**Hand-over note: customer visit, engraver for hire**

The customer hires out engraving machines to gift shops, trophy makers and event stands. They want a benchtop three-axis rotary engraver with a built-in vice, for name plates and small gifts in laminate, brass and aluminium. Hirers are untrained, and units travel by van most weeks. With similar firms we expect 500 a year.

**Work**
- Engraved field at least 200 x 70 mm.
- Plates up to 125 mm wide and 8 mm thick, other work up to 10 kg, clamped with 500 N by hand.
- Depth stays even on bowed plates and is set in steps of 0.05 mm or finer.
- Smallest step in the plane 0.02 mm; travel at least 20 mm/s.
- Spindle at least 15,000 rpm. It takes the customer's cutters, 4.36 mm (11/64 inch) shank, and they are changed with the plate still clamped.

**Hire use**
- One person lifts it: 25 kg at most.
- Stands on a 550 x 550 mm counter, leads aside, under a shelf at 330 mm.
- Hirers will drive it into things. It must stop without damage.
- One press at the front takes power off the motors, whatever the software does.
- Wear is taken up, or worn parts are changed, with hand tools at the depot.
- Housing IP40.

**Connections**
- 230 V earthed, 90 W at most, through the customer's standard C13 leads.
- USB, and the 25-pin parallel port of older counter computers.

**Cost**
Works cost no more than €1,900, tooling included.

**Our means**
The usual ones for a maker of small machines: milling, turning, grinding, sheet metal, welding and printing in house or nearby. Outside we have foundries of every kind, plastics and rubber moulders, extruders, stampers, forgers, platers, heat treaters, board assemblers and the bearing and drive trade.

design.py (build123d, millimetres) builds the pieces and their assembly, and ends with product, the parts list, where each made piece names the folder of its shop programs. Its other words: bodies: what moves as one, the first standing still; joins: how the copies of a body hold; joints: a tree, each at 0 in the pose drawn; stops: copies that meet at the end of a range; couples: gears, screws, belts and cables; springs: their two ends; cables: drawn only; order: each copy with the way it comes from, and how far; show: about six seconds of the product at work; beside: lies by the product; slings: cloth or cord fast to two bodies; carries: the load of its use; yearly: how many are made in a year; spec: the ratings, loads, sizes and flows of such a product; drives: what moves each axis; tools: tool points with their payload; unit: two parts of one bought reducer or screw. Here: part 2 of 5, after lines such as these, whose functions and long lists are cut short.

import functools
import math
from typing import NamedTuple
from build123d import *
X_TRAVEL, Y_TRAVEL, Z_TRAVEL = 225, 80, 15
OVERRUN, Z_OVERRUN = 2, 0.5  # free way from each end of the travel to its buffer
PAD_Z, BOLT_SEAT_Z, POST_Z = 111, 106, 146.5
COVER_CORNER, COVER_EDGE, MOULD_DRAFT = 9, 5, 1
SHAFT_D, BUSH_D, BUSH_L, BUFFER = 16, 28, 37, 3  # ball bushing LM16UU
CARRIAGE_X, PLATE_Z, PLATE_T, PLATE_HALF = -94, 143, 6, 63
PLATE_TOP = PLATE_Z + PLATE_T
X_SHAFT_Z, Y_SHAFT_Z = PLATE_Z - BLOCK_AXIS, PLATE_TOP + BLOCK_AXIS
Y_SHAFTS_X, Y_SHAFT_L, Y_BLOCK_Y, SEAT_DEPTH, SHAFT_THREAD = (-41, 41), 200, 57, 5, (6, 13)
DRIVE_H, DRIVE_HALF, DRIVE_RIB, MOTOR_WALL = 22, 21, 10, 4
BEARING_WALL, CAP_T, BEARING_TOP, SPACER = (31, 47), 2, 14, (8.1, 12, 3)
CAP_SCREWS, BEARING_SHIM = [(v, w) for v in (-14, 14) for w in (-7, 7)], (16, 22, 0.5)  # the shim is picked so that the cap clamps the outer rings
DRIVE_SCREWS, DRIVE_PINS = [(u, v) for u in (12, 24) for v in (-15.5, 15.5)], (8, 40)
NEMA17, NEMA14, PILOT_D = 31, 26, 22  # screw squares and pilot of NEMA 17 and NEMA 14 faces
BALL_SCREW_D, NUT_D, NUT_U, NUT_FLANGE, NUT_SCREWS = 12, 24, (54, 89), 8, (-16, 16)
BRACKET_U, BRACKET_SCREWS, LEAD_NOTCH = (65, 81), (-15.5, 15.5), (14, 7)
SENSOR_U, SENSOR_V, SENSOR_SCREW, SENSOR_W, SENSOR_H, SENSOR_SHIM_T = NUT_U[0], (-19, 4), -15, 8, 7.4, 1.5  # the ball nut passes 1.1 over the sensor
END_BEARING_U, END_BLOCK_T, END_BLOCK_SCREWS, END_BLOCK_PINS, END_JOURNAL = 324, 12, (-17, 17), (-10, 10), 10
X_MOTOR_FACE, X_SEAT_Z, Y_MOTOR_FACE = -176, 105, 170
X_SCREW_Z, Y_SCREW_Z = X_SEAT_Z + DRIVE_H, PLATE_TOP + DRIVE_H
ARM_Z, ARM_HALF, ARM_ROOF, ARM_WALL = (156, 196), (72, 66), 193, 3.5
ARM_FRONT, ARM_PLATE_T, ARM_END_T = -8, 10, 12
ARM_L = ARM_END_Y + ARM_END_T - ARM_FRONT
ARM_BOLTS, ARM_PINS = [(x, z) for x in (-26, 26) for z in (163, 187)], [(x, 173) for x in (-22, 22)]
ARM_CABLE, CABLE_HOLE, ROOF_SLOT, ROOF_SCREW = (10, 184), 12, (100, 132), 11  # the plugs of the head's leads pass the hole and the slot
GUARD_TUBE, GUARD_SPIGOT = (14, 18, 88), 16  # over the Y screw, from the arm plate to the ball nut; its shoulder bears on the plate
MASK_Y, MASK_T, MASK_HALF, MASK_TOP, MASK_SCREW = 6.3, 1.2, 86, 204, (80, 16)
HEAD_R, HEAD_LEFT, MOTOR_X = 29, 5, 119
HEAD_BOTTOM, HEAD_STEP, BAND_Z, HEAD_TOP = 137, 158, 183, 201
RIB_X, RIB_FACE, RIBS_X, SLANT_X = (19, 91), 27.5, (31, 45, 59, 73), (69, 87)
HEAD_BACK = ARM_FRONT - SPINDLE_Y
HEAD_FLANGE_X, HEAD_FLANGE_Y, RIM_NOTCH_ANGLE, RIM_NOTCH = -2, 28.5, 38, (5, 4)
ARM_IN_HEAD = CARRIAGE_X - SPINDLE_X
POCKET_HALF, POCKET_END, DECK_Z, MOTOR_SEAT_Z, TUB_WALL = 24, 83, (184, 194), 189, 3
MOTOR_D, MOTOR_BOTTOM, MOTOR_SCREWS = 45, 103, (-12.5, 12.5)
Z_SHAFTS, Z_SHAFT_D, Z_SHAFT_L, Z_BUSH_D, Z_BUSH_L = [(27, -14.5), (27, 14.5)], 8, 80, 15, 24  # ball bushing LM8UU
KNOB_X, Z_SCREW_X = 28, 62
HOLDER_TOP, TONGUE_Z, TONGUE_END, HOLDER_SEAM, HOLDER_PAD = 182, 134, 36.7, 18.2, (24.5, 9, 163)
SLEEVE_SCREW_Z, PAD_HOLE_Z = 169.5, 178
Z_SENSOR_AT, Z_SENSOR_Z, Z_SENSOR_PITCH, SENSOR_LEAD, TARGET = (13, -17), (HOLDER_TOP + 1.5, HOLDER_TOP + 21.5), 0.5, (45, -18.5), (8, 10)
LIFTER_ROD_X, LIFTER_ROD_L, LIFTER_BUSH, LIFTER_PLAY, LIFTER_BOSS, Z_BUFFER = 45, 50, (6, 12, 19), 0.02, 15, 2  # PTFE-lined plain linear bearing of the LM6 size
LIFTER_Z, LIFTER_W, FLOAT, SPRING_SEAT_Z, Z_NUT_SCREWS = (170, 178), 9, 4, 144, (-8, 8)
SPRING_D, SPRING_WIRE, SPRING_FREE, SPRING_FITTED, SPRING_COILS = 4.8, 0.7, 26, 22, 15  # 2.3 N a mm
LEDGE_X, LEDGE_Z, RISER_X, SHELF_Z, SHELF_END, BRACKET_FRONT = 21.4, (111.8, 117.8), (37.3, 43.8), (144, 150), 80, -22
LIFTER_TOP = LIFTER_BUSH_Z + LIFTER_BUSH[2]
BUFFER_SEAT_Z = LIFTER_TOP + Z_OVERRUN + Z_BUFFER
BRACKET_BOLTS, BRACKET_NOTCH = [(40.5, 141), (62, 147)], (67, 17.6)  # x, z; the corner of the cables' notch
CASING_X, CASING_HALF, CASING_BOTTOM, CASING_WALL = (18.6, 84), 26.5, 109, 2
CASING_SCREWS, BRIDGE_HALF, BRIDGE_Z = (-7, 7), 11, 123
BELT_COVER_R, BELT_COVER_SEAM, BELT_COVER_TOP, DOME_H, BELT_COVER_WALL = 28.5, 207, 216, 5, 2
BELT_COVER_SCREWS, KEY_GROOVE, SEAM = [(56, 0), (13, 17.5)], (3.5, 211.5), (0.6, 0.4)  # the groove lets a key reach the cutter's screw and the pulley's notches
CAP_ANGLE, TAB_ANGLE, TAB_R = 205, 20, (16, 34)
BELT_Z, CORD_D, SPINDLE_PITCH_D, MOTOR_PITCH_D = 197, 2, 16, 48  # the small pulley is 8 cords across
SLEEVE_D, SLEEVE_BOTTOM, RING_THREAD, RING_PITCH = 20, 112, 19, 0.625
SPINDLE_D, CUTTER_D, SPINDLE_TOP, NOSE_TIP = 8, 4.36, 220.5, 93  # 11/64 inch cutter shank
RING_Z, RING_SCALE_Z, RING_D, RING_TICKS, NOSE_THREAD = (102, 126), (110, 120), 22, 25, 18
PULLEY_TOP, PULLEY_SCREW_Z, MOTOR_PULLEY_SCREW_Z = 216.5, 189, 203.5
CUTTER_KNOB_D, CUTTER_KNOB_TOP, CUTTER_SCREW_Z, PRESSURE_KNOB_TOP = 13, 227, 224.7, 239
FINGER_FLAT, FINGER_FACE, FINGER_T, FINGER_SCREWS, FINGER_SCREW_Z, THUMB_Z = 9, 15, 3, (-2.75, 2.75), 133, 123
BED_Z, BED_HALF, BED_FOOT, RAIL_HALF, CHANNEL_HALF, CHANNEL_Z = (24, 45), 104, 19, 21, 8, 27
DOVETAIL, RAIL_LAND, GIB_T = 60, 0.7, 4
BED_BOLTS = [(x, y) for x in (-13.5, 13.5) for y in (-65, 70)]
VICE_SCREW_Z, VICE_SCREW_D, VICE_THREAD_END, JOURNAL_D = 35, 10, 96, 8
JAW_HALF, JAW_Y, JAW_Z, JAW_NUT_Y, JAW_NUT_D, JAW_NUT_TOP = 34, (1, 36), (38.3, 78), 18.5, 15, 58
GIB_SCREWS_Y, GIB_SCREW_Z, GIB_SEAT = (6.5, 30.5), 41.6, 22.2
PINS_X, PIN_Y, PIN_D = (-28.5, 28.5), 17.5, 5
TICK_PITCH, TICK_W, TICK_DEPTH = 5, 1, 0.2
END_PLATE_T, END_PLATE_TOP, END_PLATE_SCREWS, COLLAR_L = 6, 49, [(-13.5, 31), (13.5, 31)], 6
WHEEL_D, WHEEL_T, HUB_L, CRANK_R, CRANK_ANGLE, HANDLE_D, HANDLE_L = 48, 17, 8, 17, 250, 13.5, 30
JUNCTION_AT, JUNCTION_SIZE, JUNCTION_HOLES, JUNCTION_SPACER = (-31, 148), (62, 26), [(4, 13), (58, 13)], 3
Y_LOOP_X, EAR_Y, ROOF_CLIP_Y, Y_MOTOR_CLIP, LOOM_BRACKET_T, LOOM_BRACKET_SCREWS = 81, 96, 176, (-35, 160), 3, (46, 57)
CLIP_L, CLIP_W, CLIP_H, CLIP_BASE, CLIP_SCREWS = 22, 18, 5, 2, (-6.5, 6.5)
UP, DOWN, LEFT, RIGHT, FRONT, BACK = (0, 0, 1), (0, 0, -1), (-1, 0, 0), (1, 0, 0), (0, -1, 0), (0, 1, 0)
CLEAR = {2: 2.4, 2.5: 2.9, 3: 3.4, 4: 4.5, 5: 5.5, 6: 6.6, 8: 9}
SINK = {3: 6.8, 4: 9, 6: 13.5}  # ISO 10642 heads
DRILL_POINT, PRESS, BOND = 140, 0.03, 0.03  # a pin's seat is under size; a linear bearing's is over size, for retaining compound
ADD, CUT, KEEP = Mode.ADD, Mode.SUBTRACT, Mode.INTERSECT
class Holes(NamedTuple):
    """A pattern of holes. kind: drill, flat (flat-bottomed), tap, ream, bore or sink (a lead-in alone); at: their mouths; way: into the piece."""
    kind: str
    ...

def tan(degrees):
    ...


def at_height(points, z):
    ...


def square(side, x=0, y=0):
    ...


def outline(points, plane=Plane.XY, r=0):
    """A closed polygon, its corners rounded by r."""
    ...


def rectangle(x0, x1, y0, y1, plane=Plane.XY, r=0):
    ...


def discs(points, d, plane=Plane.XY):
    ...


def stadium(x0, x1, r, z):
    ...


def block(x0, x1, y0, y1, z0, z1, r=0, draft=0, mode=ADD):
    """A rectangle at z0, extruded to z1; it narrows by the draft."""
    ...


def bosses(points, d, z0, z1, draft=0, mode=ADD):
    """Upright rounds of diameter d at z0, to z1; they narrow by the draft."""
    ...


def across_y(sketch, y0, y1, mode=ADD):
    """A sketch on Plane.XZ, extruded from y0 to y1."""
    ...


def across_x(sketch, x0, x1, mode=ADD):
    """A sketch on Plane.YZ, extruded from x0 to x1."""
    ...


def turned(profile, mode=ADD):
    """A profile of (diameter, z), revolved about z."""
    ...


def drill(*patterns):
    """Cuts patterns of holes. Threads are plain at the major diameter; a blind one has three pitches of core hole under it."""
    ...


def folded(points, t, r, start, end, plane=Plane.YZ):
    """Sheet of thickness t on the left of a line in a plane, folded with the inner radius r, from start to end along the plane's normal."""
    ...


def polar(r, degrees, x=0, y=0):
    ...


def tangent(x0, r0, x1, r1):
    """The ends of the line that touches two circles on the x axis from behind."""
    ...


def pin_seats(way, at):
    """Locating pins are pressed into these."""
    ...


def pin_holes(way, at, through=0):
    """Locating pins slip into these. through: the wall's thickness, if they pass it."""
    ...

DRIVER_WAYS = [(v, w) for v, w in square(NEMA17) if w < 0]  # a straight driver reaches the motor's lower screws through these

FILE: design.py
HOUSING_HOLES = {
    "pilot": Holes("bore", PILOT_D + 0.05, MOTOR_WALL, RIGHT, [(0, 0, 0)], True, sink=PILOT_D + 1),
    "motor": Holes("drill", CLEAR[3], MOTOR_WALL, RIGHT, [(0, v, w) for v, w in square(NEMA17)], True),
    "bearings": Holes("bore", 22, 14 + BEARING_SHIM[2], LEFT, [(BEARING_WALL[1], 0, 0)], sink=23),
    "journal": Holes("drill", 18, BEARING_WALL[1] - BEARING_WALL[0], LEFT, [(BEARING_WALL[1], 0, 0)], True),
    "driver": Holes("drill", 5, BEARING_WALL[1] - BEARING_WALL[0], LEFT, [(BEARING_WALL[1], v, w) for v, w in DRIVER_WAYS], True),
    "cap": Holes("tap", 3, 7, LEFT, [(BEARING_WALL[1], v, w) for v, w in CAP_SCREWS]),
    "foot": Holes("drill", CLEAR[4], 3, DOWN, [(u, v, 3 - DRIVE_H) for u, v in DRIVE_SCREWS], True),
    "pins": pin_seats(UP, [(u, 0, -DRIVE_H) for u in DRIVE_PINS]),
}


def make_drive_housing():
    """A motor wall and a bearing wall on one foot; the coupling lies between them."""
    with BuildPart() as part:
        block(0, BEARING_WALL[1], -DRIVE_HALF, DRIVE_HALF, -DRIVE_H, 3 - DRIVE_H)
        block(0, BEARING_WALL[1], -DRIVE_HALF, DRIVE_HALF, -DRIVE_H, DRIVE_RIB - DRIVE_H)
        for side in (-1, 1):
            block(MOTOR_WALL, BEARING_WALL[0], 7 * side, 40 * side, 3 - DRIVE_H, 0, 5.2, mode=CUT)
        block(0, MOTOR_WALL, -DRIVE_HALF, DRIVE_HALF, -DRIVE_H, DRIVE_HALF)
        block(*BEARING_WALL, -DRIVE_HALF, DRIVE_HALF, -DRIVE_H, BEARING_TOP)
        drill(*HOUSING_HOLES.values())
    return part.part


def make_bearing_cap():
    with BuildSketch() as plate:
        RectangleRounded(38, 24, 3)
        Circle(9, mode=CUT)
        with Locations(*CAP_SCREWS):
            Circle(CLEAR[3] / 2, mode=CUT)
    with BuildPart() as part:
        extrude(plate.sketch, CAP_T)
    return part.part


def ring(bore, d, length, edge=0):
    with BuildPart() as part:
        turned([(bore, 0), (d - 2 * edge, 0), (d, edge), (d, length - edge), (d - 2 * edge, length), (bore, length)] if edge else [(bore, 0), (d, 0), (d, length), (bore, length)])
    return part.part


def make_bearing_spacer():
    return ring(*SPACER, 0.3)


def make_sensor_shim():
    with BuildPart() as part:
        block(-SENSOR_W / 2, SENSOR_W / 2, *SENSOR_V, 0, SENSOR_SHIM_T, 1)
        bosses([(0, SENSOR_SCREW)], CLEAR[3], 0, SENSOR_SHIM_T, mode=CUT)
    return part.part


BRACKET_T = BRACKET_U[1] - BRACKET_U[0]


def nut_bracket_holes(top, thread):
    return {
        "nut": Holes("bore", NUT_D + 0.05, BRACKET_T, LEFT, [(BRACKET_T, 0, 0)], True, sink=NUT_D + 1),
        "flange": Holes("tap", 4, BRACKET_T, LEFT, [(BRACKET_T, v, 0) for v in NUT_SCREWS], True),
        "driver": Holes("drill", 5, BRACKET_T, LEFT, [(BRACKET_T, v, w) for v, w in DRIVER_WAYS], True),
        "top": Holes("tap", thread, 8, DOWN, [(BRACKET_T / 2, v, top) for v in BRACKET_SCREWS]),
    }


X_BRACKET, Y_BRACKET = (PLATE_Z - X_SCREW_Z, 4), (ARM_ROOF - Y_SCREW_Z, 3)


def nut_bracket(top, thread):
    with BuildPart() as part:
        block(0, BRACKET_T, -DRIVE_HALF, DRIVE_HALF, 1.5 - DRIVE_H, top)
        drill(*nut_bracket_holes(top, thread).values())
    return part.part


def make_x_nut_bracket():
    return nut_bracket(*X_BRACKET)


def make_y_nut_bracket():
    """The head's leads pass through a notch in its top."""
    (width, depth), top = LEAD_NOTCH, Y_BRACKET[0]
    with BuildPart() as part:
        add(nut_bracket(*Y_BRACKET))
        across_x(rectangle(-width / 2, width / 2, top - depth, top + depth, Plane.YZ, 5.5), 0, BRACKET_T, CUT)
    return part.part


END_BLOCK_FOOT = X_SCREW_Z - PAD_Z
END_BLOCK_HOLES = {
    "bearing": Holes("bore", 22, 9, RIGHT, [(0, 0, 0)], sink=23),
    "journal": Holes("drill", 18, END_BLOCK_T, RIGHT, [(0, 0, 0)], True),
    "bolts": Holes("drill", CLEAR[5], END_BLOCK_FOOT + BEARING_TOP, DOWN, [(END_BLOCK_T / 2, v, BEARING_TOP) for v in END_BLOCK_SCREWS], True, recess=(9, 6)),
    "pins": pin_holes(UP, [(END_BLOCK_T / 2, v, -END_BLOCK_FOOT) for v in END_BLOCK_PINS]),
}


def make_end_bearing_block():
    with BuildPart() as part:
        block(0, END_BLOCK_T, -23, 23, -END_BLOCK_FOOT, BEARING_TOP)
        drill(*END_BLOCK_HOLES.values())
    return part.part


# ================================================================ arm: x from the carriage's middle, y from its front
def arm_section(inset, low):
    """The arm's outline: a flat roof, and sides that belly out toward the open bottom."""
    bottom, top = ARM_HALF[0] - inset, ARM_HALF[1] - inset
    high = ARM_Z[1] if not inset else ARM_ROOF
    belly = (ARM_HALF[0] - 2 - inset, sum(ARM_Z) / 2)
    with BuildSketch(Plane.XZ) as section:
        with BuildLine():
            for s in (-1, 1):
                ThreePointArc((s * bottom, low), (s * belly[0], belly[1]), (s * top, high))
            Line((-top, high), (top, high))
            Line((-bottom, low), (bottom, low))
        make_face()
        fillet(section.vertices().group_by(Axis.Y)[-1], 5 if not inset else 2)
    return section.sketch


FRONT_ROOF_SCREWS = [(x, ARM_PLATE_T / 2) for x in (-54, -35, 35, 54)]
ROOF_T = ARM_Z[1] - ARM_ROOF
ARM_HOLES = {
    "roof": Holes("drill", CLEAR[3], ROOF_T, DOWN, at_height(FRONT_ROOF_SCREWS, ARM_Z[1]), True, SINK[3]),
    # The nut's bracket and the end blocks find their places on screw and shafts before these are tightened.
    "blocks": Holes("drill", 3.8, ROOF_T, DOWN, at_height([(v, Y_MOTOR_FACE - sum(BRACKET_U) / 2 - ARM_FRONT) for v in BRACKET_SCREWS]
                                                         + [(x + s * ROOF_SCREW, ARM_L - ARM_END_T / 2) for x in Y_SHAFTS_X for s in (-1, 1)], ARM_Z[1]), True),
    "junction": Holes("tap", 3, ROOF_T, DOWN, [(JUNCTION_AT[0] + x, JUNCTION_AT[1] + y, ARM_Z[1]) for x, y in JUNCTION_HOLES], True),
    "loom bracket": Holes("tap", 3, ROOF_T, DOWN, [(x, ROOF_CLIP_Y, ARM_Z[1]) for x in LOOM_BRACKET_SCREWS], True),
}


def arm_profile():
    return arm_section(0, ARM_Z[0]) - arm_section(ARM_WALL, ARM_Z[0] - 1)


def make_arm():
    with BuildPart() as part:
        across_y(arm_profile(), 0, ARM_L)
        block(-LEAD_NOTCH[0] / 2, LEAD_NOTCH[0] / 2, *ROOF_SLOT, ARM_ROOF, ARM_Z[1], 4, mode=CUT)  # the head's leads, and oil for the Y screw
        drill(*ARM_HOLES.values())
    return part.part


ARM_PLATE_HOLES = {
    "seats": Holes("bore", SHAFT_D + 0.02, SEAT_DEPTH, FRONT, [(x, ARM_PLATE_T, Y_SHAFT_Z) for x in Y_SHAFTS_X], sink=SHAFT_D + 1),
    "shafts": Holes("drill", CLEAR[6], ARM_PLATE_T, BACK, [(x, 0, Y_SHAFT_Z) for x in Y_SHAFTS_X], True, SINK[6]),
    "head": Holes("drill", CLEAR[5], ARM_PLATE_T, FRONT, [(x, ARM_PLATE_T, z) for x, z in ARM_BOLTS], True, recess=(9, 5)),
    "pins": pin_seats(BACK, [(x, 0, z) for x, z in ARM_PINS]),
    "guard": Holes("bore", GUARD_SPIGOT + 0.1, ARM_PLATE_T, FRONT, [(0, ARM_PLATE_T, Y_SCREW_Z)], True, GUARD_SPIGOT + 0.7),
    "cable": Holes("drill", CABLE_HOLE, ARM_PLATE_T, FRONT, [(ARM_CABLE[0], ARM_PLATE_T, ARM_CABLE[1])], True, CABLE_HOLE + 1.5),
    "cable's far mouth": Holes("sink", CABLE_HOLE, 1, BACK, [(ARM_CABLE[0], 0, ARM_CABLE[1])], True, CABLE_HOLE + 1),
    "roof": Holes("tap", 3, 8, DOWN, at_height(FRONT_ROOF_SCREWS, ARM_ROOF)),
}


def make_arm_plate():
    with BuildPart() as part:
        across_y(arm_section(ARM_WALL + 0.5, ARM_Z[0]), 0, ARM_PLATE_T)
        drill(*ARM_PLATE_HOLES.values())
    return part.part


ARM_END_TOP = ARM_ROOF - Y_SHAFT_Z
ARM_END_HOLES = {
    "seat": Holes("bore", SHAFT_D + 0.02, SEAT_DEPTH, BACK, [(0, 0, 0)], sink=SHAFT_D + 1),
    "shaft": Holes("drill", CLEAR[6], ARM_END_T, FRONT, [(0, ARM_END_T, 0)], True, SINK[6]),
    "roof": Holes("tap", 3, 8, DOWN, [(s * ROOF_SCREW, ARM_END_T / 2, ARM_END_TOP) for s in (-1, 1)]),
}


def make_arm_end_block():
    with BuildPart() as part:
        block(-16, 16, 0, ARM_END_T, -12, ARM_END_TOP)
        drill(*ARM_END_HOLES.values())
    return part.part


def make_screw_guard():
    bore, d, length = GUARD_TUBE
    with BuildPart() as part:
        turned([(bore, 0), (GUARD_SPIGOT - 0.6, 0), (GUARD_SPIGOT, 0.3), (GUARD_SPIGOT, ARM_PLATE_T), (d, ARM_PLATE_T), (d, length), (bore, length)])
    return part.part


LOOM_BRACKET_HOLES = {"clip": Holes("tap", 3, LOOM_BRACKET_T, DOWN, [(Y_LOOP_X, s, LOOM_BRACKET_T) for s in CLIP_SCREWS], True)}


def loom_bracket_plan():
    with BuildSketch() as plan:
        add(rectangle(LOOM_BRACKET_SCREWS[0] - 6, Y_LOOP_X + CLIP_W / 2, -CLIP_L / 2 - 1, CLIP_L / 2 + 1, r=3))
        with Locations(*[(x, 0) for x in LOOM_BRACKET_SCREWS]):
            Circle(CLEAR[3] / 2, mode=CUT)
    return plan.sketch


def make_loom_bracket():  # holds the upper end of the loop beside the arm
    with BuildPart() as part:
        extrude(loom_bracket_plan(), LOOM_BRACKET_T)
        drill(*LOOM_BRACKET_HOLES.values())
    return part.part


MASK_FOOT, MASK_GAP = 22, (ARM_HALF[0] + 1.5, ARM_Z[1] + 1.5)


def make_mask():
    """The black plate round the arm, which carries the ends of the two screens."""
    with BuildPart() as part:
        folded([(MASK_Y, MASK_TOP), (MASK_Y, PLATE_TOP), (MASK_FOOT, PLATE_TOP)], MASK_T, MASK_T, -MASK_HALF, MASK_HALF)
        across_y(mask_window(), 0, MASK_FOOT + 1, CUT)
        bosses([(s * MASK_SCREW[0], MASK_SCREW[1]) for s in (-1, 1)], CLEAR[3], PLATE_TOP, PLATE_TOP + MASK_T, mode=CUT)
    return part.part


def mask_window():
    half, top = MASK_GAP
    side = [(half, PLATE_TOP - 10), (half, sum(ARM_Z) / 2 - 8), (ARM_HALF[1] + 2.5, top)]
    return outline(side + [(-x, z) for x, z in side[::-1]], Plane.XZ, 4)


# ================================================================ head
HEAD_ARM_BOLTS = [(ARM_IN_HEAD + x, HEAD_BACK, z) for x, z in ARM_BOLTS]
HEAD_HOLES = {
    "pulley": Holes("drill", 19, DECK_Z[1] - BAND_Z, DOWN, [(0, 0, DECK_Z[1])], True),
    "knob": Holes("drill", 7, 10, DOWN, [(KNOB_X, 0, DECK_Z[1])], True),
    "shafts": Holes("ream", Z_SHAFT_D + 0.02, 10, UP, at_height(Z_SHAFTS, DECK_Z[0]), True, Z_SHAFT_D + 1.5),
    "lifter boss": Holes("flat", LIFTER_BOSS + 1.5, BUFFER_SEAT_Z - DECK_Z[0], UP, [(LIFTER_ROD_X, 0, DECK_Z[0])]),
    "lifter rod": Holes("ream", LIFTER_BUSH[0] + 0.02, DECK_Z[1] - BUFFER_SEAT_Z, UP, [(LIFTER_ROD_X, 0, BUFFER_SEAT_Z)], True, LIFTER_BUSH[0] + 0.8),
    "sensor": Holes("tap", 5, 10, DOWN, at_height([Z_SENSOR_AT], DECK_Z[1]), True, fine=Z_SENSOR_PITCH),
    "sensor lead": Holes("drill", 9.5, 10, DOWN, at_height([SENSOR_LEAD], DECK_Z[1]), True, 9.9),
    "belt cover": Holes("tap", 3, DECK_Z[1] - BAND_Z, DOWN, at_height(BELT_COVER_SCREWS, DECK_Z[1]), True),
    "motor pilot": Holes("ream", 15.02, DECK_Z[1] - MOTOR_SEAT_Z, DOWN, [(MOTOR_X, 0, DECK_Z[1])], True),
    "motor": Holes("drill", CLEAR[3], DECK_Z[1] - MOTOR_SEAT_Z, DOWN, [(MOTOR_X, v, DECK_Z[1]) for v in MOTOR_SCREWS], True, SINK[3]),
    "arm, into the pocket": Holes("tap", 5, HEAD_BACK - POCKET_HALF, FRONT, HEAD_ARM_BOLTS[:1], True),
    "arm": Holes("tap", 5, 9, FRONT, HEAD_ARM_BOLTS[1:]),
    "arm pins": pin_holes(FRONT, [(ARM_IN_HEAD + x, HEAD_BACK, z) for x, z in ARM_PINS]),
    "bracket": Holes("drill", CLEAR[3], HEAD_BACK - POCKET_HALF, FRONT, [(x, HEAD_BACK, z) for x, z in BRACKET_BOLTS], True, recess=(6, 3.2)),
    "cable": Holes("flat", CABLE_HOLE, 20, FRONT, [(ARM_IN_HEAD + ARM_CABLE[0], HEAD_BACK, ARM_CABLE[1])], sink=CABLE_HOLE + 1),
}
HEAD_PAD_END, POCKET_START, POCKET_R, STEP_STOCK, STEP_R = MOTOR_X + 8, 4, 8.5, 2, 5.2
RIM_NOTCH_AT = polar(HEAD_R + 1, RIM_NOTCH_ANGLE, MOTOR_X)


def head_casting(stock=0):
    """The head's outside as cast; it narrows downward from the top, and has stock on the top and the bottom. Its back and the step for the spindle holder are milled."""
    top = HEAD_TOP + stock
    with BuildPart() as band:
        extrude(-stadium(HEAD_LEFT, MOTOR_X, HEAD_R + stock * tan(1), top).faces()[0], top - HEAD_STEP, taper=1)
        across_y(outline([(-40, BAND_Z - STEP_STOCK), (RIB_X[0] - 1, BAND_Z - STEP_STOCK), (RIB_X[0] - 0.5, BAND_Z), (SLANT_X[0], BAND_Z), (SLANT_X[1], HEAD_STEP),
                          (SLANT_X[1], HEAD_BOTTOM), (-40, HEAD_BOTTOM)], Plane.XZ), -40, 40, CUT)
    with BuildPart() as ribbed:
        block(RIB_X[0] - STEP_STOCK - 1, RIB_X[1], -RIB_FACE - 0.5, RIB_FACE, BAND_Z + 2, HEAD_BOTTOM - stock, 2, 1)
        for x in RIBS_X:
            block(x - 2.6, x + 2.6, -RIB_FACE - 4, -RIB_FACE + 1.5, HEAD_BOTTOM - stock, BAND_Z + 2, draft=1, mode=CUT)
    with BuildPart() as part:
        add(band.part)
        add(ribbed.part)
        block(RIB_X[0] + 0.5, RIB_X[1] - 0.5, 10, HEAD_BACK + 2.2, HEAD_STEP + 1, HEAD_BOTTOM - stock, 1.5, 1)
        block(RIB_X[0], HEAD_PAD_END, 10, HEAD_BACK + 3, top, HEAD_STEP, 1.5, 1)
        block(HEAD_FLANGE_X - 0.6, RIB_X[0] + 6, HEAD_FLANGE_Y - 3.5, HEAD_BACK + 3, top, HEAD_BOTTOM - stock, 2, 1)  # shuts the arm's end behind the spindle holder
    return part.part


def make_head():
    with BuildPart() as part:
        add(head_casting())
        block(-2 * HEAD_R, RIB_X[0], -2 * HEAD_R, HEAD_FLANGE_Y, HEAD_BOTTOM, BAND_Z, STEP_R, mode=CUT)
        bosses([RIM_NOTCH_AT], RIM_NOTCH[0], HEAD_TOP - RIM_NOTCH[1], HEAD_TOP, mode=CUT)
        block(-HEAD_R, MOTOR_X + HEAD_R, HEAD_BACK, HEAD_BACK + 5, HEAD_BOTTOM, HEAD_TOP, mode=CUT)
        extrude(stadium(HEAD_LEFT, MOTOR_X, HEAD_R - TUB_WALL, DECK_Z[1]), HEAD_TOP - DECK_Z[1], mode=CUT)
        block(POCKET_START, POCKET_END, -POCKET_HALF, POCKET_HALF, HEAD_BOTTOM, DECK_Z[0], POCKET_R, mode=CUT)
        bosses([(MOTOR_X, 0)], MOTOR_D + 1, HEAD_STEP, MOTOR_SEAT_Z, mode=CUT)
        drill(*HEAD_HOLES.values())
    return part.part


HOLDER_HOLES = {
    "sleeve": Holes("ream", SLEEVE_D + 0.02, HOLDER_TOP - HEAD_BOTTOM, UP, [(0, 0, HEAD_BOTTOM)], True, SLEEVE_D + 0.6),
    "sleeve's far mouth": Holes("sink", SLEEVE_D + 0.02, 1, DOWN, [(0, 0, HOLDER_TOP)], True, SLEEVE_D + 1),
    "bushings": Holes("ream", Z_BUSH_D + BOND, HOLDER_TOP - TONGUE_Z, UP, at_height(Z_SHAFTS, TONGUE_Z), True, Z_BUSH_D + 0.8),
    "bushings' far mouths": Holes("sink", Z_BUSH_D + BOND, 1, DOWN, at_height(Z_SHAFTS, HOLDER_TOP), True, Z_BUSH_D + 0.8),
    "spring": Holes("flat", 6.5, HOLDER_TOP - SPRING_SEAT_Z, DOWN, [(KNOB_X, 0, HOLDER_TOP)], sink=7.5),
    "target": Holes("ream", TARGET[0] + BOND, TARGET[1], DOWN, at_height([Z_SENSOR_AT], HOLDER_TOP), sink=TARGET[0] + 0.6),
    "set screw": Holes("tap", 4, HOLDER_PAD[0] - 8, RIGHT, [(-HOLDER_PAD[0], 0, SLEEVE_SCREW_Z)], True),
    "pad": Holes("tap", 4, 8, RIGHT, [(-HOLDER_PAD[0], 0, PAD_HOLE_Z)]),
}
HOLDER_ROUND = 3
HOLDER_WINDOW = (KNOB_X - 7, LIFTER_W / 2 + 1.5, (LIFTER_Z[0] - FLOAT - 0.5, LIFTER_Z[1]), 1.5)  # from x, half its width, heights, corners


def make_spindle_holder():
    """The Z slide: the round nose of the head, with a tongue inside it for the bushings and the pressure spring. It hangs on the lifter by the roof of a window."""
    start, half, heights, corner = HOLDER_WINDOW
    with BuildSketch(Plane.XY.offset(HEAD_BOTTOM)) as nose:
        with Locations((HEAD_LEFT, 0)):
            Circle(RIB_FACE)
        add(rectangle(HEAD_LEFT, 40, -RIB_FACE, RIB_FACE))
        add(rectangle(HOLDER_SEAM, 50, -40, 40), mode=CUT)
        add(outline([(HOLDER_SEAM + 1, RIB_FACE - 4), (HOLDER_SEAM + 1, RIB_FACE + 1), (HOLDER_SEAM - 4, RIB_FACE + 1)]), mode=CUT)  # clears the head's round corner
    with BuildSketch(Plane.XY.offset(HOLDER_PAD[2])) as pad:
        add(nose.sketch_local)
        add(rectangle(-HOLDER_PAD[0], 0, -HOLDER_PAD[1], HOLDER_PAD[1], r=1))
        fillet([v for v in pad.vertices() if abs(abs(v.Y) - HOLDER_PAD[1]) < 0.01 and v.X > 2 - HOLDER_PAD[0]], 3.2)
    with BuildPart() as part:
        extrude(nose.sketch, HOLDER_TOP - HEAD_BOTTOM)
        fillet([e for e in part.edges().group_by(Axis.Z)[0] if e.center().X < HOLDER_SEAM - 2], HOLDER_ROUND)
        extrude(pad.sketch, HOLDER_TOP - HOLDER_PAD[2])
        block(0, TONGUE_END, 0.5 - POCKET_HALF, POCKET_HALF - 0.5, HEAD_BOTTOM, HOLDER_TOP, 3)
        block(HOLDER_SEAM, TONGUE_END, 0.5 - POCKET_HALF, POCKET_HALF - 0.5, TONGUE_Z, HEAD_BOTTOM, 3)
        across_x(rectangle(-half, half, *heights, Plane.YZ, corner), start, TONGUE_END, CUT)
        drill(*HOLDER_HOLES.values())
    return part.part


LIFTER_T = LIFTER_Z[1] - LIFTER_Z[0]
LIFTER_HOLES = {
    "knob": Holes("tap", 6, LIFTER_T, DOWN, [(KNOB_X, 0, LIFTER_Z[1])], True),
    "bushing": Holes("ream", LIFTER_BUSH[1] + BOND, LIFTER_TOP - LIFTER_Z[0], DOWN, [(LIFTER_ROD_X, 0, LIFTER_TOP)], True, LIFTER_BUSH[1] + 0.6),
    "nut": Holes("drill", 10.3, LIFTER_T, DOWN, [(Z_SCREW_X, 0, LIFTER_Z[1])], True, 11),
    "flange": Holes("drill", CLEAR[3], LIFTER_T, DOWN, [(Z_SCREW_X, v, LIFTER_Z[1]) for v in Z_NUT_SCREWS], True),
}


def make_lifter():
    """Carries the Z nut and the pressure knob. It lifts the holder by its neck, and presses it down through the spring; a plain bearing on its own rod keeps that moment off the nut."""
    a, b = tangent(LIFTER_ROD_X, LIFTER_BOSS / 2, Z_SCREW_X, 12)
    with BuildSketch(Plane.XY.offset(LIFTER_Z[0])) as plan:
        add(stadium(KNOB_X, LIFTER_ROD_X, LIFTER_W / 2, 0))
        add(discs([(LIFTER_ROD_X, 0)], LIFTER_BOSS))
        add(discs([(Z_SCREW_X, 0)], 24))
        add(outline([(a[0], -a[1]), (b[0], -b[1]), b, a]))
        fillet([v for v in plan.vertices() if abs(abs(v.Y) - LIFTER_W / 2) < 0.01 and TONGUE_END < v.X < LIFTER_ROD_X], 3.2)
    with BuildPart() as part:
        extrude(plan.sketch, LIFTER_T)
        bosses([(LIFTER_ROD_X, 0)], LIFTER_BOSS, LIFTER_Z[1], LIFTER_TOP)
        drill(*LIFTER_HOLES.values())
    return part.part


Z_BRACKET_HOLES = {
    "shafts": Holes("ream", Z_SHAFT_D - 0.02, 6, DOWN, at_height(Z_SHAFTS, LEDGE_Z[1]), True, Z_SHAFT_D + 0.6),
    "rod": Holes("ream", LIFTER_BUSH[0] - 0.02, 6, DOWN, [(LIFTER_ROD_X, 0, SHELF_Z[1])], sink=LIFTER_BUSH[0] + 0.6),
    "pilot": Holes("bore", PILOT_D + 0.05, 6, DOWN, [(Z_SCREW_X, 0, SHELF_Z[1])], True, recess=(23.5, 4)),
    "motor": Holes("drill", CLEAR[3], 6, DOWN, at_height(square(NEMA14, Z_SCREW_X), SHELF_Z[1]), True, SINK[3]),
    "casing": Holes("tap", 3, 7, UP, [(sum(RISER_X) / 2, y, LEDGE_Z[0]) for y in CASING_SCREWS]),
    "head": Holes("tap", 3, 7, FRONT, [(x, POCKET_HALF, z) for x, z in BRACKET_BOLTS]),
}


def make_z_bracket():
    """A shelf for the Z motor and the lifter's rod and, lower down, a ledge for the Z shafts. The three are pressed in flush, by their ends; the slide is built on them in the open."""
    side = [(LEDGE_X, LEDGE_Z[0]), (RISER_X[1], LEDGE_Z[0]), (RISER_X[1], SHELF_Z[0]), (SHELF_END, SHELF_Z[0]), (SHELF_END, SHELF_Z[1]),
            (RISER_X[0], SHELF_Z[1]), (RISER_X[0], LEDGE_Z[1]), (LEDGE_X, LEDGE_Z[1])]
    with BuildPart() as part:
        across_y(outline(side, Plane.XZ), BRACKET_FRONT, POCKET_HALF)
        block(LEDGE_X, SHELF_END, BRACKET_FRONT, POCKET_HALF, LEDGE_Z[0], SHELF_Z[1], 4, mode=KEEP)
        block(BRACKET_NOTCH[0], SHELF_END + 10, BRACKET_NOTCH[1], POCKET_HALF + 10, *SHELF_Z, 3.5, mode=CUT)  # the motors' cables
        drill(*Z_BRACKET_HOLES.values())
    return part.part


def casing_body(wall=0):
    """The dark casing filled solid; with wall, the room inside it."""
    (x0, x1), low = CASING_X, CASING_BOTTOM + wall
    with BuildPart() as part:
        block(x0 + wall, x1 - wall, wall - CASING_HALF - 0.5, CASING_HALF + 0.5 - wall, HEAD_BOTTOM, low, 4 - wall, MOULD_DRAFT)
        across_y(outline([(50, low), (x1 + 1, low + 7), (x1 + 1, low - 1), (50, low - 1)], Plane.XZ), -40, 40, CUT)
        fillet([e for e in part.edges() if e.bounding_box().max.Z < low + 9 and not (abs(e.center().X - 50) < 0.1 and e.length > 30)], 2.8 - wall)
        block(x1 - 8, MOTOR_X - MOTOR_D / 2 - 0.5 - wall, wall - BRIDGE_HALF, BRIDGE_HALF - wall, HEAD_BOTTOM, BRIDGE_Z + wall, 3 - wall, MOULD_DRAFT)
    return part.part


CASING_WELLS = [p[:2] for p in Z_BRACKET_HOLES["casing"].at]


def casing_outside():
    with BuildPart() as part:
        add(casing_body())
        drill(Holes("sink", CLEAR[3], 2, UP, at_height(CASING_WELLS, CASING_BOTTOM), True, SINK[3]))
    return part.part


def make_motor_casing():
    with BuildPart() as room:
        add(casing_body(CASING_WALL))
        bosses(CASING_WELLS, 10.4, CASING_BOTTOM, LEDGE_Z[0], MOULD_DRAFT, CUT)
    with BuildPart() as part:
        add(casing_outside())
        add(room.part, mode=CUT)
        block(0, 30, -POCKET_HALF - 0.6, POCKET_HALF + 0.6, HEAD_BOTTOM, LEDGE_Z[1], draft=MOULD_DRAFT, mode=CUT)  # the holder's tongue comes down here
        block(CASING_X[1] + 6, MOTOR_X, -4, 4, HEAD_BOTTOM, BRIDGE_Z + 3, draft=2, mode=CUT)  # the spindle motor's leads
        bosses(CASING_WELLS, CLEAR[3], CASING_BOTTOM, LEDGE_Z[0], mode=CUT)
    return part.part


def belt_cover_body(wall=0):
    """The belt cover filled solid, with a dome over each pulley; with wall, the room inside it."""
    top, base = BELT_COVER_TOP - wall, BELT_COVER_R - 2
    sphere = (base ** 2 + DOME_H ** 2) / (2 * DOME_H)
    with BuildPart() as part:
        if wall:
            extrude(stadium(HEAD_LEFT, MOTOR_X, BELT_COVER_R - wall - 0.3, HEAD_TOP), top - HEAD_TOP, taper=MOULD_DRAFT)
        else:
            extrude(stadium(HEAD_LEFT, MOTOR_X, BELT_COVER_R, HEAD_TOP), BELT_COVER_SEAM - HEAD_TOP, taper=MOULD_DRAFT)
            extrude(stadium(HEAD_LEFT, MOTOR_X, BELT_COVER_R - 0.5, BELT_COVER_SEAM), top - BELT_COVER_SEAM, taper=MOULD_DRAFT)
            fillet(part.edges().group_by(Axis.Z)[-1], 1)
        for x in (HEAD_LEFT, MOTOR_X):
            centre = Plane((x, 0, BELT_COVER_TOP + DOME_H - sphere))
            with BuildPart(mode=Mode.PRIVATE) as dome:
                add(Solid.make_sphere(sphere - wall, centre))
                bosses([(x, 0)], 2 * (base - 1.2 * wall) + 0.6, top - 1, top + 10, mode=KEEP)
            add(dome.part)
    return part.part


def belt_cover_wells(mode):
    bosses(BELT_COVER_SCREWS, 6.6, BELT_COVER_TOP + DOME_H, DECK_Z[1] + BELT_COVER_WALL, 0.7, mode)

def belt_cover_seams():
    """Fine lines in the top: one on each side of the cap at the left end, and round the tab at the pressure knob."""
    width, depth = SEAM
    with BuildSketch(Plane.XY.offset(BELT_COVER_SEAM)) as lines:
        for angle, (near, far) in ((CAP_ANGLE, (10, BELT_COVER_R + 2)), (TAB_ANGLE, TAB_R)):
            for a in (angle, -angle):
                with Locations(polar((near + far) / 2, a, HEAD_LEFT)):
                    Rectangle(far - near, width, rotation=a)
        SlotArc(Edge.make_three_point_arc(*(polar(TAB_R[1], a, HEAD_LEFT) for a in (-TAB_ANGLE - 1, 0, TAB_ANGLE + 1))), width)
    with BuildPart() as part:
        extrude(lines.sketch, BELT_COVER_TOP + DOME_H + 1 - BELT_COVER_SEAM)
        add(Pos(0, 0, -depth) * belt_cover_body(), mode=CUT)
        block(-2 * BELT_COVER_R, MOTOR_X, -BELT_COVER_R, BELT_COVER_R, BELT_COVER_SEAM, BELT_COVER_TOP - 1.5, mode=CUT)
        bosses([polar(BELT_COVER_R - 0.5, a, HEAD_LEFT) for a in (CAP_ANGLE, -CAP_ANGLE)], 2 * depth, BELT_COVER_TOP, BELT_COVER_SEAM, MOULD_DRAFT)
    return part.part


def belt_cover_outside():
    with BuildPart() as part:
        add(belt_cover_body())
        add(belt_cover_seams(), mode=CUT)
        block(HEAD_LEFT - BELT_COVER_R - 3, -5, -KEY_GROOVE[0] / 2 - 0.2, KEY_GROOVE[0] / 2 + 0.2, BELT_COVER_TOP + DOME_H + 1, KEY_GROOVE[1], draft=MOULD_DRAFT, mode=CUT)
        for angle in range(CAP_ANGLE + 4, CAP_ANGLE + 29, 4):  # grip ribs
            for a in (angle, -angle):
                bosses([polar(BELT_COVER_R - 0.5, a, HEAD_LEFT)], 1.6, HEAD_TOP, BELT_COVER_TOP - 2, 0.6)
        bosses(BELT_COVER_SCREWS, 10.4, BELT_COVER_TOP - 1, DECK_Z[1], 0.7)
        belt_cover_wells(CUT)
    return part.part


def make_belt_cover():
    with BuildPart() as room:
        add(belt_cover_body(BELT_COVER_WALL))
        half, floor = KEY_GROOVE[0] / 2 + BELT_COVER_WALL, KEY_GROOVE[1] - BELT_COVER_WALL
        block(HEAD_LEFT - BELT_COVER_R, -5, -half, half, BELT_COVER_TOP + DOME_H, floor, draft=MOULD_DRAFT, mode=CUT)
        bosses(BELT_COVER_SCREWS, 10.4 + 12 * tan(0.7), BELT_COVER_TOP + DOME_H, DECK_Z[1], 0.7, CUT)
    with BuildPart() as part:
        add(belt_cover_outside())
        add(room.part, mode=CUT)
        bosses([(0, 0)], 19.5, BELT_COVER_SEAM, BELT_COVER_TOP + DOME_H + 1, MOULD_DRAFT, CUT)
        bosses([(KNOB_X, 0)], 13, BELT_COVER_TOP - 4, BELT_COVER_TOP + DOME_H + 1, MOULD_DRAFT, CUT)
        bosses(BELT_COVER_SCREWS, CLEAR[3], DECK_Z[1], DECK_Z[1] + 3, mode=CUT)
    return part.part


# ================================================================ spindle: profiles of (diameter, z)
BEARING_688, WAVE_T = (16, 5), 0.5
SLEEVE_THREAD_TOP = 127.5
SLEEVE_HOLES = {"finger": Holes("tap", 2.5, 4, BACK, [(x, -FINGER_FLAT, FINGER_SCREW_Z) for x in FINGER_SCREWS], True)}
SLEEVE_BORE = 13.5


def make_spindle_sleeve():
    low, high, (seat, width) = SLEEVE_BOTTOM, HOLDER_TOP, BEARING_688
    sliding = seat + 0.02  # the lower bearing is bonded, and the upper one floats on the wave washer
    with BuildPart() as part:
        turned([(seat + 0.6, low), (RING_THREAD - 0.8, low), (RING_THREAD, low + 0.4), (RING_THREAD, SLEEVE_THREAD_TOP), (RING_THREAD - 1, SLEEVE_THREAD_TOP),
                (RING_THREAD - 1, SLEEVE_THREAD_TOP + 2), (SLEEVE_D, SLEEVE_THREAD_TOP + 2), (SLEEVE_D, high - 0.5), (SLEEVE_D - 1, high),
                (seat + 0.6, high), (sliding, high - 0.3), (sliding, high - width - WAVE_T), (SLEEVE_BORE, high - width - WAVE_T),
                (SLEEVE_BORE, low + width), (sliding, low + width), (sliding, low + 0.3)])
        block(-10, 10, -12, -FINGER_FLAT, SLEEVE_THREAD_TOP + 2, HEAD_BOTTOM - 0.5, mode=CUT)
        drill(*SLEEVE_HOLES.values())
    return part.part


KNOB_BORE, SPINDLE_FOOT, KNOB_PITCH, RACE_D, RELIEF = 4.4, 108, 0.75, 10.4, 1.5  # RACE_D touches a bearing's inner ring only
TUBE_BORE, GUIDE_D, GUIDE_L, SLINGER = 5, 6, 8, (12.4, SLEEVE_BOTTOM - 0.6)  # the slinger keeps chips from the lower bearing
JOURNALS = [(SLEEVE_BOTTOM, SLEEVE_BOTTOM + BEARING_688[1]), (HOLDER_TOP - BEARING_688[1], HOLDER_TOP)]
SHAFT_WAIST, PULLEY_SEAT = SPINDLE_D - 0.2, SPINDLE_D - 0.02  # a bearing is tight on the journals alone


def make_spindle_shaft():  # its top has a left-hand thread
    (slinger, rim), ((foot, waist), (upper, seat)) = SLINGER, JOURNALS
    with BuildPart() as part:
        turned([(TUBE_BORE, SPINDLE_FOOT), (slinger - 0.6, SPINDLE_FOOT), (slinger, SPINDLE_FOOT + 0.3), (slinger, rim), (RACE_D, rim), (RACE_D, foot), (SPINDLE_D, foot),
                (SPINDLE_D, waist), (SHAFT_WAIST, waist + 0.5), (SHAFT_WAIST, upper - 0.5), (SPINDLE_D, upper), (SPINDLE_D, seat), (PULLEY_SEAT, seat),
                (PULLEY_SEAT, PULLEY_TOP - RELIEF), (SPINDLE_D - 1, PULLEY_TOP - RELIEF), (SPINDLE_D - 1, PULLEY_TOP), (SPINDLE_D, PULLEY_TOP),
                (SPINDLE_D, SPINDLE_TOP - 0.5), (SPINDLE_D - 1, SPINDLE_TOP), (TUBE_BORE, SPINDLE_TOP)])
        drill(Holes("ream", GUIDE_D, GUIDE_L, UP, [(0, 0, SPINDLE_FOOT)]))
    return part.part


SPINDLE_SPACER = (SPINDLE_D + 0.1, RACE_D, JOURNALS[1][0] - JOURNALS[0][1])


def make_spindle_spacer():  # the upper bearing is pressed on by its inner ring until it meets this
    return ring(*SPINDLE_SPACER, 0.2)


def make_cutter_guide():
    """A bush in the spindle's foot, which steadies the cutter near its tip. It is bonded, so that its bore and the bearing's journal keep their sizes."""
    return ring(CUTTER_D + 0.03, GUIDE_D - 0.02, GUIDE_L, 0.3)


PULLEY_HUB, PULLEY_DRUM, SHIELD_GAP = 17, (BELT_Z - CORD_D / 2 - Z_OVERRUN - 1, BELT_Z + CORD_D / 2 + Z_TRAVEL + Z_OVERRUN + 1), 0.3
PULLEY_NOTCHES, PULLEY_NOTCH_D = [(0, s * PULLEY_HUB / 2) for s in (-1, 1)], 2.5  # a key in one of these holds the spindle while the cutter knob is turned
SPINDLE_PULLEY_HOLES = {"set screw": Holes("tap", 3, 5.5, RIGHT, [(-PULLEY_HUB / 2, 0, PULLEY_SCREW_Z)], True)}


def make_spindle_pulley():  # its groove is wide enough for the belt over the whole Z travel, and its hub shields the upper bearing
    bore, drum, low = SPINDLE_D + 0.01, SPINDLE_PITCH_D - CORD_D, HOLDER_TOP
    with BuildPart() as part:
        turned([(bore, low), (RACE_D, low), (RACE_D, low + SHIELD_GAP), (PULLEY_HUB, low + SHIELD_GAP), (PULLEY_HUB, PULLEY_DRUM[0]), (drum, PULLEY_DRUM[0]),
                (drum, PULLEY_DRUM[1]), (PULLEY_HUB, PULLEY_DRUM[1]), (PULLEY_HUB, PULLEY_TOP), (bore, PULLEY_TOP)])
        bosses(PULLEY_NOTCHES, PULLEY_NOTCH_D, PULLEY_DRUM[1], PULLEY_TOP, mode=CUT)
        drill(*SPINDLE_PULLEY_HOLES.values())
    return part.part


MOTOR_PULLEY_Z, MOTOR_PULLEY_HUB, MOTOR_SHAFT_D = (BELT_Z - 2.2, BELT_Z + 2.2, 207), 14, 5
MOTOR_SHAFT_FLAT = (0.5, 12)  # depth and length; the pulley's set screw bears on it
MOTOR_PULLEY_HOLES = {"set screw": Holes("tap", 3, 5.5, RIGHT, [(-MOTOR_PULLEY_HUB / 2, 0, MOTOR_PULLEY_SCREW_Z)], True)}


def make_motor_pulley():
    bore, (low, rim, top) = MOTOR_SHAFT_D + 0.02, MOTOR_PULLEY_Z
    with BuildPart() as part:
        turned([(bore, low), (MOTOR_PITCH_D, low), (MOTOR_PITCH_D, rim), (MOTOR_PULLEY_HUB, rim), (MOTOR_PULLEY_HUB, top), (bore, top)])
        with Locations((0, 0, BELT_Z)):
            Torus(MOTOR_PITCH_D / 2, CORD_D / 2, mode=CUT)
        drill(*MOTOR_PULLEY_HOLES.values())
    return part.part


def make_belt():
    small, large = SPINDLE_PITCH_D / 2, MOTOR_PITCH_D / 2
    a, b = tangent(0, small, MOTOR_X, large)
    with BuildLine() as loop:
        Line(a, b)
        ThreePointArc(b, (MOTOR_X + large, 0), (b[0], -b[1]))
        Line((b[0], -b[1]), (a[0], -a[1]))
        ThreePointArc((a[0], -a[1]), (-small, 0), a)
    path = loop.wire()
    with BuildPart() as part:
        sweep(discs([(0, 0)], CORD_D, Plane(path @ 0, z_dir=path % 0)), path)
    return part.part


KNOB_TAPPED, KNOB_CORE = 5.2, (7.3, 6.4)
CUTTER_KNOB_HOLES = {"set screw": Holes("tap", 2.5, 5, FRONT, [(0, CUTTER_KNOB_D / 2, CUTTER_SCREW_Z)], True)}


def make_cutter_knob():  # left-hand thread
    low, top, d = PULLEY_TOP, CUTTER_KNOB_TOP, CUTTER_KNOB_D
    with BuildPart() as part:
        turned([(SPINDLE_D, low), (d - 0.6, low), (d, low + 0.3), (d, top - 0.3), (d - 0.6, top), (KNOB_BORE, top),
                (KNOB_BORE, low + KNOB_CORE[1]), (KNOB_CORE[0], low + KNOB_CORE[1]), (KNOB_CORE[0], low + KNOB_TAPPED), (SPINDLE_D, low + KNOB_TAPPED)])
        drill(*CUTTER_KNOB_HOLES.values())
    return part.part


RING_FLOOR, RING_BORE, RING_GRIP, TICK_R, TICK_L = 111.5, 13, 23, RING_D / 2 + TICK_W / 2 - TICK_DEPTH, 3


def make_depth_ring():
    """One turn sets 0.625 of depth; a division is 0.025."""
    (low, top), (s0, s1) = RING_Z, RING_SCALE_Z
    with BuildPart() as part:
        turned([(RING_BORE, low), (NOSE_THREAD - 1.2, low), (NOSE_THREAD, low + 0.6), (NOSE_THREAD, s0 - 2), (NOSE_THREAD - 1.4, s0 - 2), (NOSE_THREAD - 1.4, s0),
                (RING_D, s0), (RING_D, s1), (RING_GRIP, s1), (RING_GRIP, top), (RING_THREAD, top), (RING_THREAD, RING_FLOOR), (RING_BORE, RING_FLOOR)])
        with PolarLocations(TICK_R, RING_TICKS, -90), Locations((0, 0, s0)):
            Cylinder(TICK_W / 2, TICK_L, align=(Align.CENTER, Align.CENTER, Align.MIN), mode=CUT)
    return part.part


NOSE_FLANGE, NOSE_D, NOSE_STEM, NOSE_BORE, NOSE_RECESS = 1.5, 16, 8, 3, (5, 6)
NOSE_NUT_Z, NOSE_NUT_D, NOSE_NUT_BORE = (99.3, 108), 21, NOSE_STEM + 0.2
NOSE_HOLES = {"window": Holes("drill", 4, NOSE_STEM, BACK, [(0, -NOSE_STEM / 2, NOSE_TIP + 3.4)], True)}


def make_nose():
    """Rides on the work and limits the depth; the cutter throws its chips out of a window in each side."""
    top, seat = RING_Z[0], RING_Z[0] - NOSE_FLANGE
    with BuildPart() as part:
        turned([(NOSE_BORE, NOSE_TIP), (4.5, NOSE_TIP), (NOSE_STEM, NOSE_TIP + 3.5), (NOSE_STEM, seat), (NOSE_D, seat), (NOSE_D, top), (NOSE_BORE, top)])
        drill(Holes("drill", *NOSE_RECESS, DOWN, [(0, 0, top)]), *NOSE_HOLES.values())
    return part.part


def make_nose_nut():
    (low, top), seat = NOSE_NUT_Z, RING_Z[0] - NOSE_FLANGE
    with BuildPart() as part:
        turned([(NOSE_NUT_BORE, low), (NOSE_NUT_D - 1.6, low), (NOSE_NUT_D, low + 0.8), (NOSE_NUT_D, top), (NOSE_THREAD, top), (NOSE_THREAD, seat), (NOSE_NUT_BORE, seat)])
    return part.part


FINGER_HOLES = {
    "screws": Holes("drill", CLEAR[2.5], FINGER_FACE - FINGER_FLAT, FRONT, [(x, -FINGER_FLAT, FINGER_SCREW_Z) for x in FINGER_SCREWS], True),
    "thumb screw": Holes("tap", 3, FINGER_T, FRONT, [(0, FINGER_T - FINGER_FACE, THUMB_Z)], True),
}


def make_index_finger():
    top = HEAD_BOTTOM - 0.7
    with BuildPart() as part:
        across_y(outline([(-5.7, top), (5.7, top), (5.7, 127), (0, 112), (-5.7, 127)], Plane.XZ, 0.6), -FINGER_FACE, -FINGER_FLAT)
        block(-8, 8, FINGER_T - FINGER_FACE, 0, 100, SLEEVE_THREAD_TOP + 2.2, mode=CUT)
        drill(*FINGER_HOLES.values())
    return part.part


def make_pressure_spring():
    return ring(SPRING_D - 2 * SPRING_WIRE, SPRING_D, SPRING_FITTED)


KNOB_TIP, KNOB_SHOULDER, KNOB_THREAD_TOP, KNOB_D, KNOB_PIN = SPRING_SEAT_Z + FLOAT, SPRING_SEAT_Z + SPRING_FITTED, LIFTER_Z[1] + FLOAT + 2, 10, 3


def make_pressure_knob():
    """Turns in the lifter and sets the spring, which its pin guides. Four turns down, the pin clamps the holder against the lifter, and the spindle is rigid; the holder keeps its height."""
    top = PRESSURE_KNOB_TOP
    with BuildPart() as part:
        turned([(0, KNOB_TIP), (KNOB_PIN - 0.6, KNOB_TIP), (KNOB_PIN, KNOB_TIP + 0.3), (KNOB_PIN, KNOB_SHOULDER), (5, KNOB_SHOULDER), (6, KNOB_SHOULDER + 0.5),
                (6, top - KNOB_D), (KNOB_D, top - KNOB_D), (KNOB_D, top - 0.5), (KNOB_D - 1, top), (0, top)])
    return part.part


# ================================================================ vice
def flank(z):
    """Half the width of the bed's dovetail at a height."""
    return RAIL_HALF - (BED_Z[1] - RAIL_LAND - z) / tan(DOVETAIL)


def bed_section():
    neck = JAW_Z[0] - 0.8
    half = [(BED_FOOT, BED_Z[0]), (BED_FOOT, neck - 2), (flank(neck), neck), (RAIL_HALF, BED_Z[1] - RAIL_LAND), (RAIL_HALF, BED_Z[1]),
            (CHANNEL_HALF, BED_Z[1]), (CHANNEL_HALF, CHANNEL_Z)]
    return half + [(-x, z) for x, z in half[::-1]]


BED_HOLES = {
    "base": Holes("tap", 5, 10, UP, at_height(BED_BOLTS, BED_Z[0])),
    "end plate": Holes("tap", 4, 9, BACK, [(x, -BED_HALF, z) for x, z in END_PLATE_SCREWS]),
}


def make_vice_bed():
    with BuildPart() as part:
        across_y(outline(bed_section(), Plane.XZ), -BED_HALF, BED_HALF)
        drill(*BED_HOLES.values())
    return part.part


JAW_POCKETS, JAW_POCKET_Y, JAW_POCKET_Z, JAW_PLAY = ((-29, -5), (5, 29)), 27.5, 52, 0.05


def jaw_section(side):
    near, far = JAW_Y
    return [(side * y, z) for y, z in ((near, JAW_Z[0]), (far, JAW_Z[0]), (far, 49), (24, JAW_Z[1] - 4), (24, JAW_Z[1]), (11, JAW_Z[1]), (11, JAW_Z[1] - 3), (near, JAW_Z[1] - 3))]


def jaw_holes(side):
    return {
        "nut": Holes("bore", JAW_NUT_D + 0.05, JAW_NUT_TOP + 0.3 - BED_Z[1], UP, [(0, side * JAW_NUT_Y, BED_Z[1])], sink=JAW_NUT_D + 1),
        "pins": Holes("ream", PIN_D - PRESS, 10.5, DOWN, [(x, side * PIN_Y, JAW_Z[1]) for x in PINS_X], sink=PIN_D + 0.6),
        "gib": Holes("tap", 4, JAW_HALF - GIB_SEAT + 0.5, RIGHT, [(-JAW_HALF, side * y, GIB_SCREW_Z) for y in GIB_SCREWS_Y], True),
    }


def jaw_slot(z):
    """The two sides of the jaw's dovetail at a height."""
    return -flank(z) - GIB_T - JAW_PLAY, flank(z) + JAW_PLAY


def jaw(side):
    """side: -1 the front jaw, 1 the rear one; both have their gib on the left."""
    low, high = JAW_Z[0] - 1, BED_Z[1]
    slot = [(x, low) for x in jaw_slot(low)] + [(x, high) for x in jaw_slot(high)[::-1]]
    with BuildPart() as part:
        across_x(outline(jaw_section(side), Plane.YZ), -JAW_HALF, JAW_HALF)
        across_y(outline(slot, Plane.XZ), -40, 40, CUT)
        for x0, x1 in JAW_POCKETS:
            block(x0, x1, side * JAW_POCKET_Y, side * 50, JAW_POCKET_Z, JAW_Z[1], 5.5, mode=CUT)
        drill(*jaw_holes(side).values())
    return part.part


def make_front_jaw():
    return jaw(-1)


def make_rear_jaw():
    return jaw(1)


def gib_section():
    low, high = JAW_Z[0], BED_Z[1] - 0.1
    return [(-flank(low) - 0.02, low), (-flank(high) - 0.02, high), (-flank(high) - GIB_T, high), (-flank(low) - GIB_T, low)]


GIB_HOLES = {"dimples": Holes("flat", 4.3, 4, RIGHT, [(-GIB_SEAT - 4, y, GIB_SCREW_Z) for y in GIB_SCREWS_Y])}


def make_gib():
    with BuildPart() as part:
        across_y(outline(gib_section(), Plane.XZ), *JAW_Y)
        drill(*GIB_HOLES.values())
    return part.part


JAW_NUT_Z = (CHANNEL_Z + 0.5 - VICE_SCREW_Z, JAW_NUT_TOP - VICE_SCREW_Z)
JAW_NUT_HOLES = {"thread": Holes("tap", VICE_SCREW_D, JAW_NUT_D, BACK, [(0, -JAW_NUT_D / 2, 0)], True)}


def jaw_nut():
    (low, top), d = JAW_NUT_Z, JAW_NUT_D
    with BuildPart() as part:
        turned([(0, low), (d - 1, low), (d, low + 0.5), (d, top - 0.5), (d - 1, top), (0, top)])
        drill(*JAW_NUT_HOLES.values())
    return part.part


def make_front_jaw_nut():  # left-hand thread
    return jaw_nut()


def make_rear_jaw_nut():  # right-hand thread
    return jaw_nut()


WHEEL_SEAT = BED_HALF + END_PLATE_T + 0.1
VICE_SCREW_END, VICE_RELIEF = BED_HALF + END_PLATE_T + 19, (7.8, 3)
VICE_SCREW_HOLES = {"pin": Holes("drill", 3, JOURNAL_D, FRONT, [(0, JOURNAL_D / 2, WHEEL_SEAT + HUB_L / 2)], True)}


def make_vice_screw():
    """Along z, which points to the handwheel: a right-hand and a left-hand M10 thread, and a journal."""
    d, end, (neck, gap) = VICE_SCREW_D, VICE_THREAD_END, VICE_RELIEF
    with BuildPart() as part:
        turned([(0, -end), (d - 2, -end), (d, 1 - end), (d, -gap), (neck, -gap), (neck, gap), (d, gap), (d, end - 1), (JOURNAL_D, end),
                (JOURNAL_D, VICE_SCREW_END - 0.5), (JOURNAL_D - 1, VICE_SCREW_END), (0, VICE_SCREW_END)])
        drill(*VICE_SCREW_HOLES.values())
    return part.part


COLLAR_D = 14
COLLAR_HOLES = {"set screw": Holes("tap", 3, 4.5, FRONT, [(0, COLLAR_D / 2, COLLAR_L / 2)], True)}


def make_thrust_collar():
    with BuildPart() as part:
        add(ring(JOURNAL_D + 0.03, COLLAR_D, COLLAR_L, 0.3))
        drill(*COLLAR_HOLES.values())
    return part.part


def make_end_plate():
    """Flat, about the screw's axis. It stands higher than the rails, so that the front jaw stops against its whole width."""
    with BuildSketch() as plate:
        add(rectangle(-RAIL_HALF, RAIL_HALF, BED_Z[0] + 1 - VICE_SCREW_Z, END_PLATE_TOP - VICE_SCREW_Z, r=1.5))
        Circle(JOURNAL_D / 2 + 0.15, mode=CUT)
        with Locations(*[(x, z - VICE_SCREW_Z) for x, z in END_PLATE_SCREWS]):
            Circle(CLEAR[4] / 2, mode=CUT)
    with BuildPart() as part:
        extrude(plate.sketch, END_PLATE_T)
    return part.part


WHEEL_FACE, WHEEL_HUB, WHEEL_FLUTES = HUB_L + WHEEL_T, 17, 40
CRANK_AT = polar(CRANK_R, CRANK_ANGLE)
WHEEL_HOLES = {
    "journal": Holes("flat", JOURNAL_D + 0.03, 19.5, UP, [(0, 0, 0)], sink=JOURNAL_D + 1),
    "pin": Holes("drill", 3, WHEEL_HUB, FRONT, [(0, WHEEL_HUB / 2, HUB_L / 2)], True),
    "handle": Holes("flat", 5, 12, DOWN, [(*CRANK_AT, WHEEL_FACE)]),
}


def make_handwheel():
    rim = [(WHEEL_D - 2, HUB_L), (WHEEL_D, HUB_L + 1)]
    for k in range(1, 4):  # rings of the waffle grip
        z = HUB_L + k * WHEEL_T / 4
        rim += [(WHEEL_D, z - 0.7), (WHEEL_D - 1.8, z), (WHEEL_D, z + 0.7)]
    with BuildPart() as part:
        turned([(0, 0), (WHEEL_HUB, 0), (WHEEL_HUB, HUB_L), *rim, (WHEEL_D, WHEEL_FACE - 1), (WHEEL_D - 2, WHEEL_FACE), (22, WHEEL_FACE), (20, WHEEL_FACE - 1.5), (0, WHEEL_FACE - 1.5)])
        with BuildSketch(Plane.XY.offset(HUB_L)):
            with PolarLocations(WHEEL_D / 2 + 0.1, WHEEL_FLUTES):
                Rectangle(1.3, 1.3, rotation=45)
        extrude(amount=WHEEL_T, mode=CUT)
        drill(*WHEEL_HOLES.values())
    return part.part


def make_crank_handle():
    with BuildPart() as part:
        turned([(0, -10), (4, -10), (5, -9.5), (5, -RELIEF), (3.9, -RELIEF), (3.9, 0), (10, 0), (10, 3), (HANDLE_D, HANDLE_L - 8), (HANDLE_D, HANDLE_L), (0, HANDLE_L)])
        fillet(part.edges().group_by(Axis.Z)[-1], 3)
    return part.part
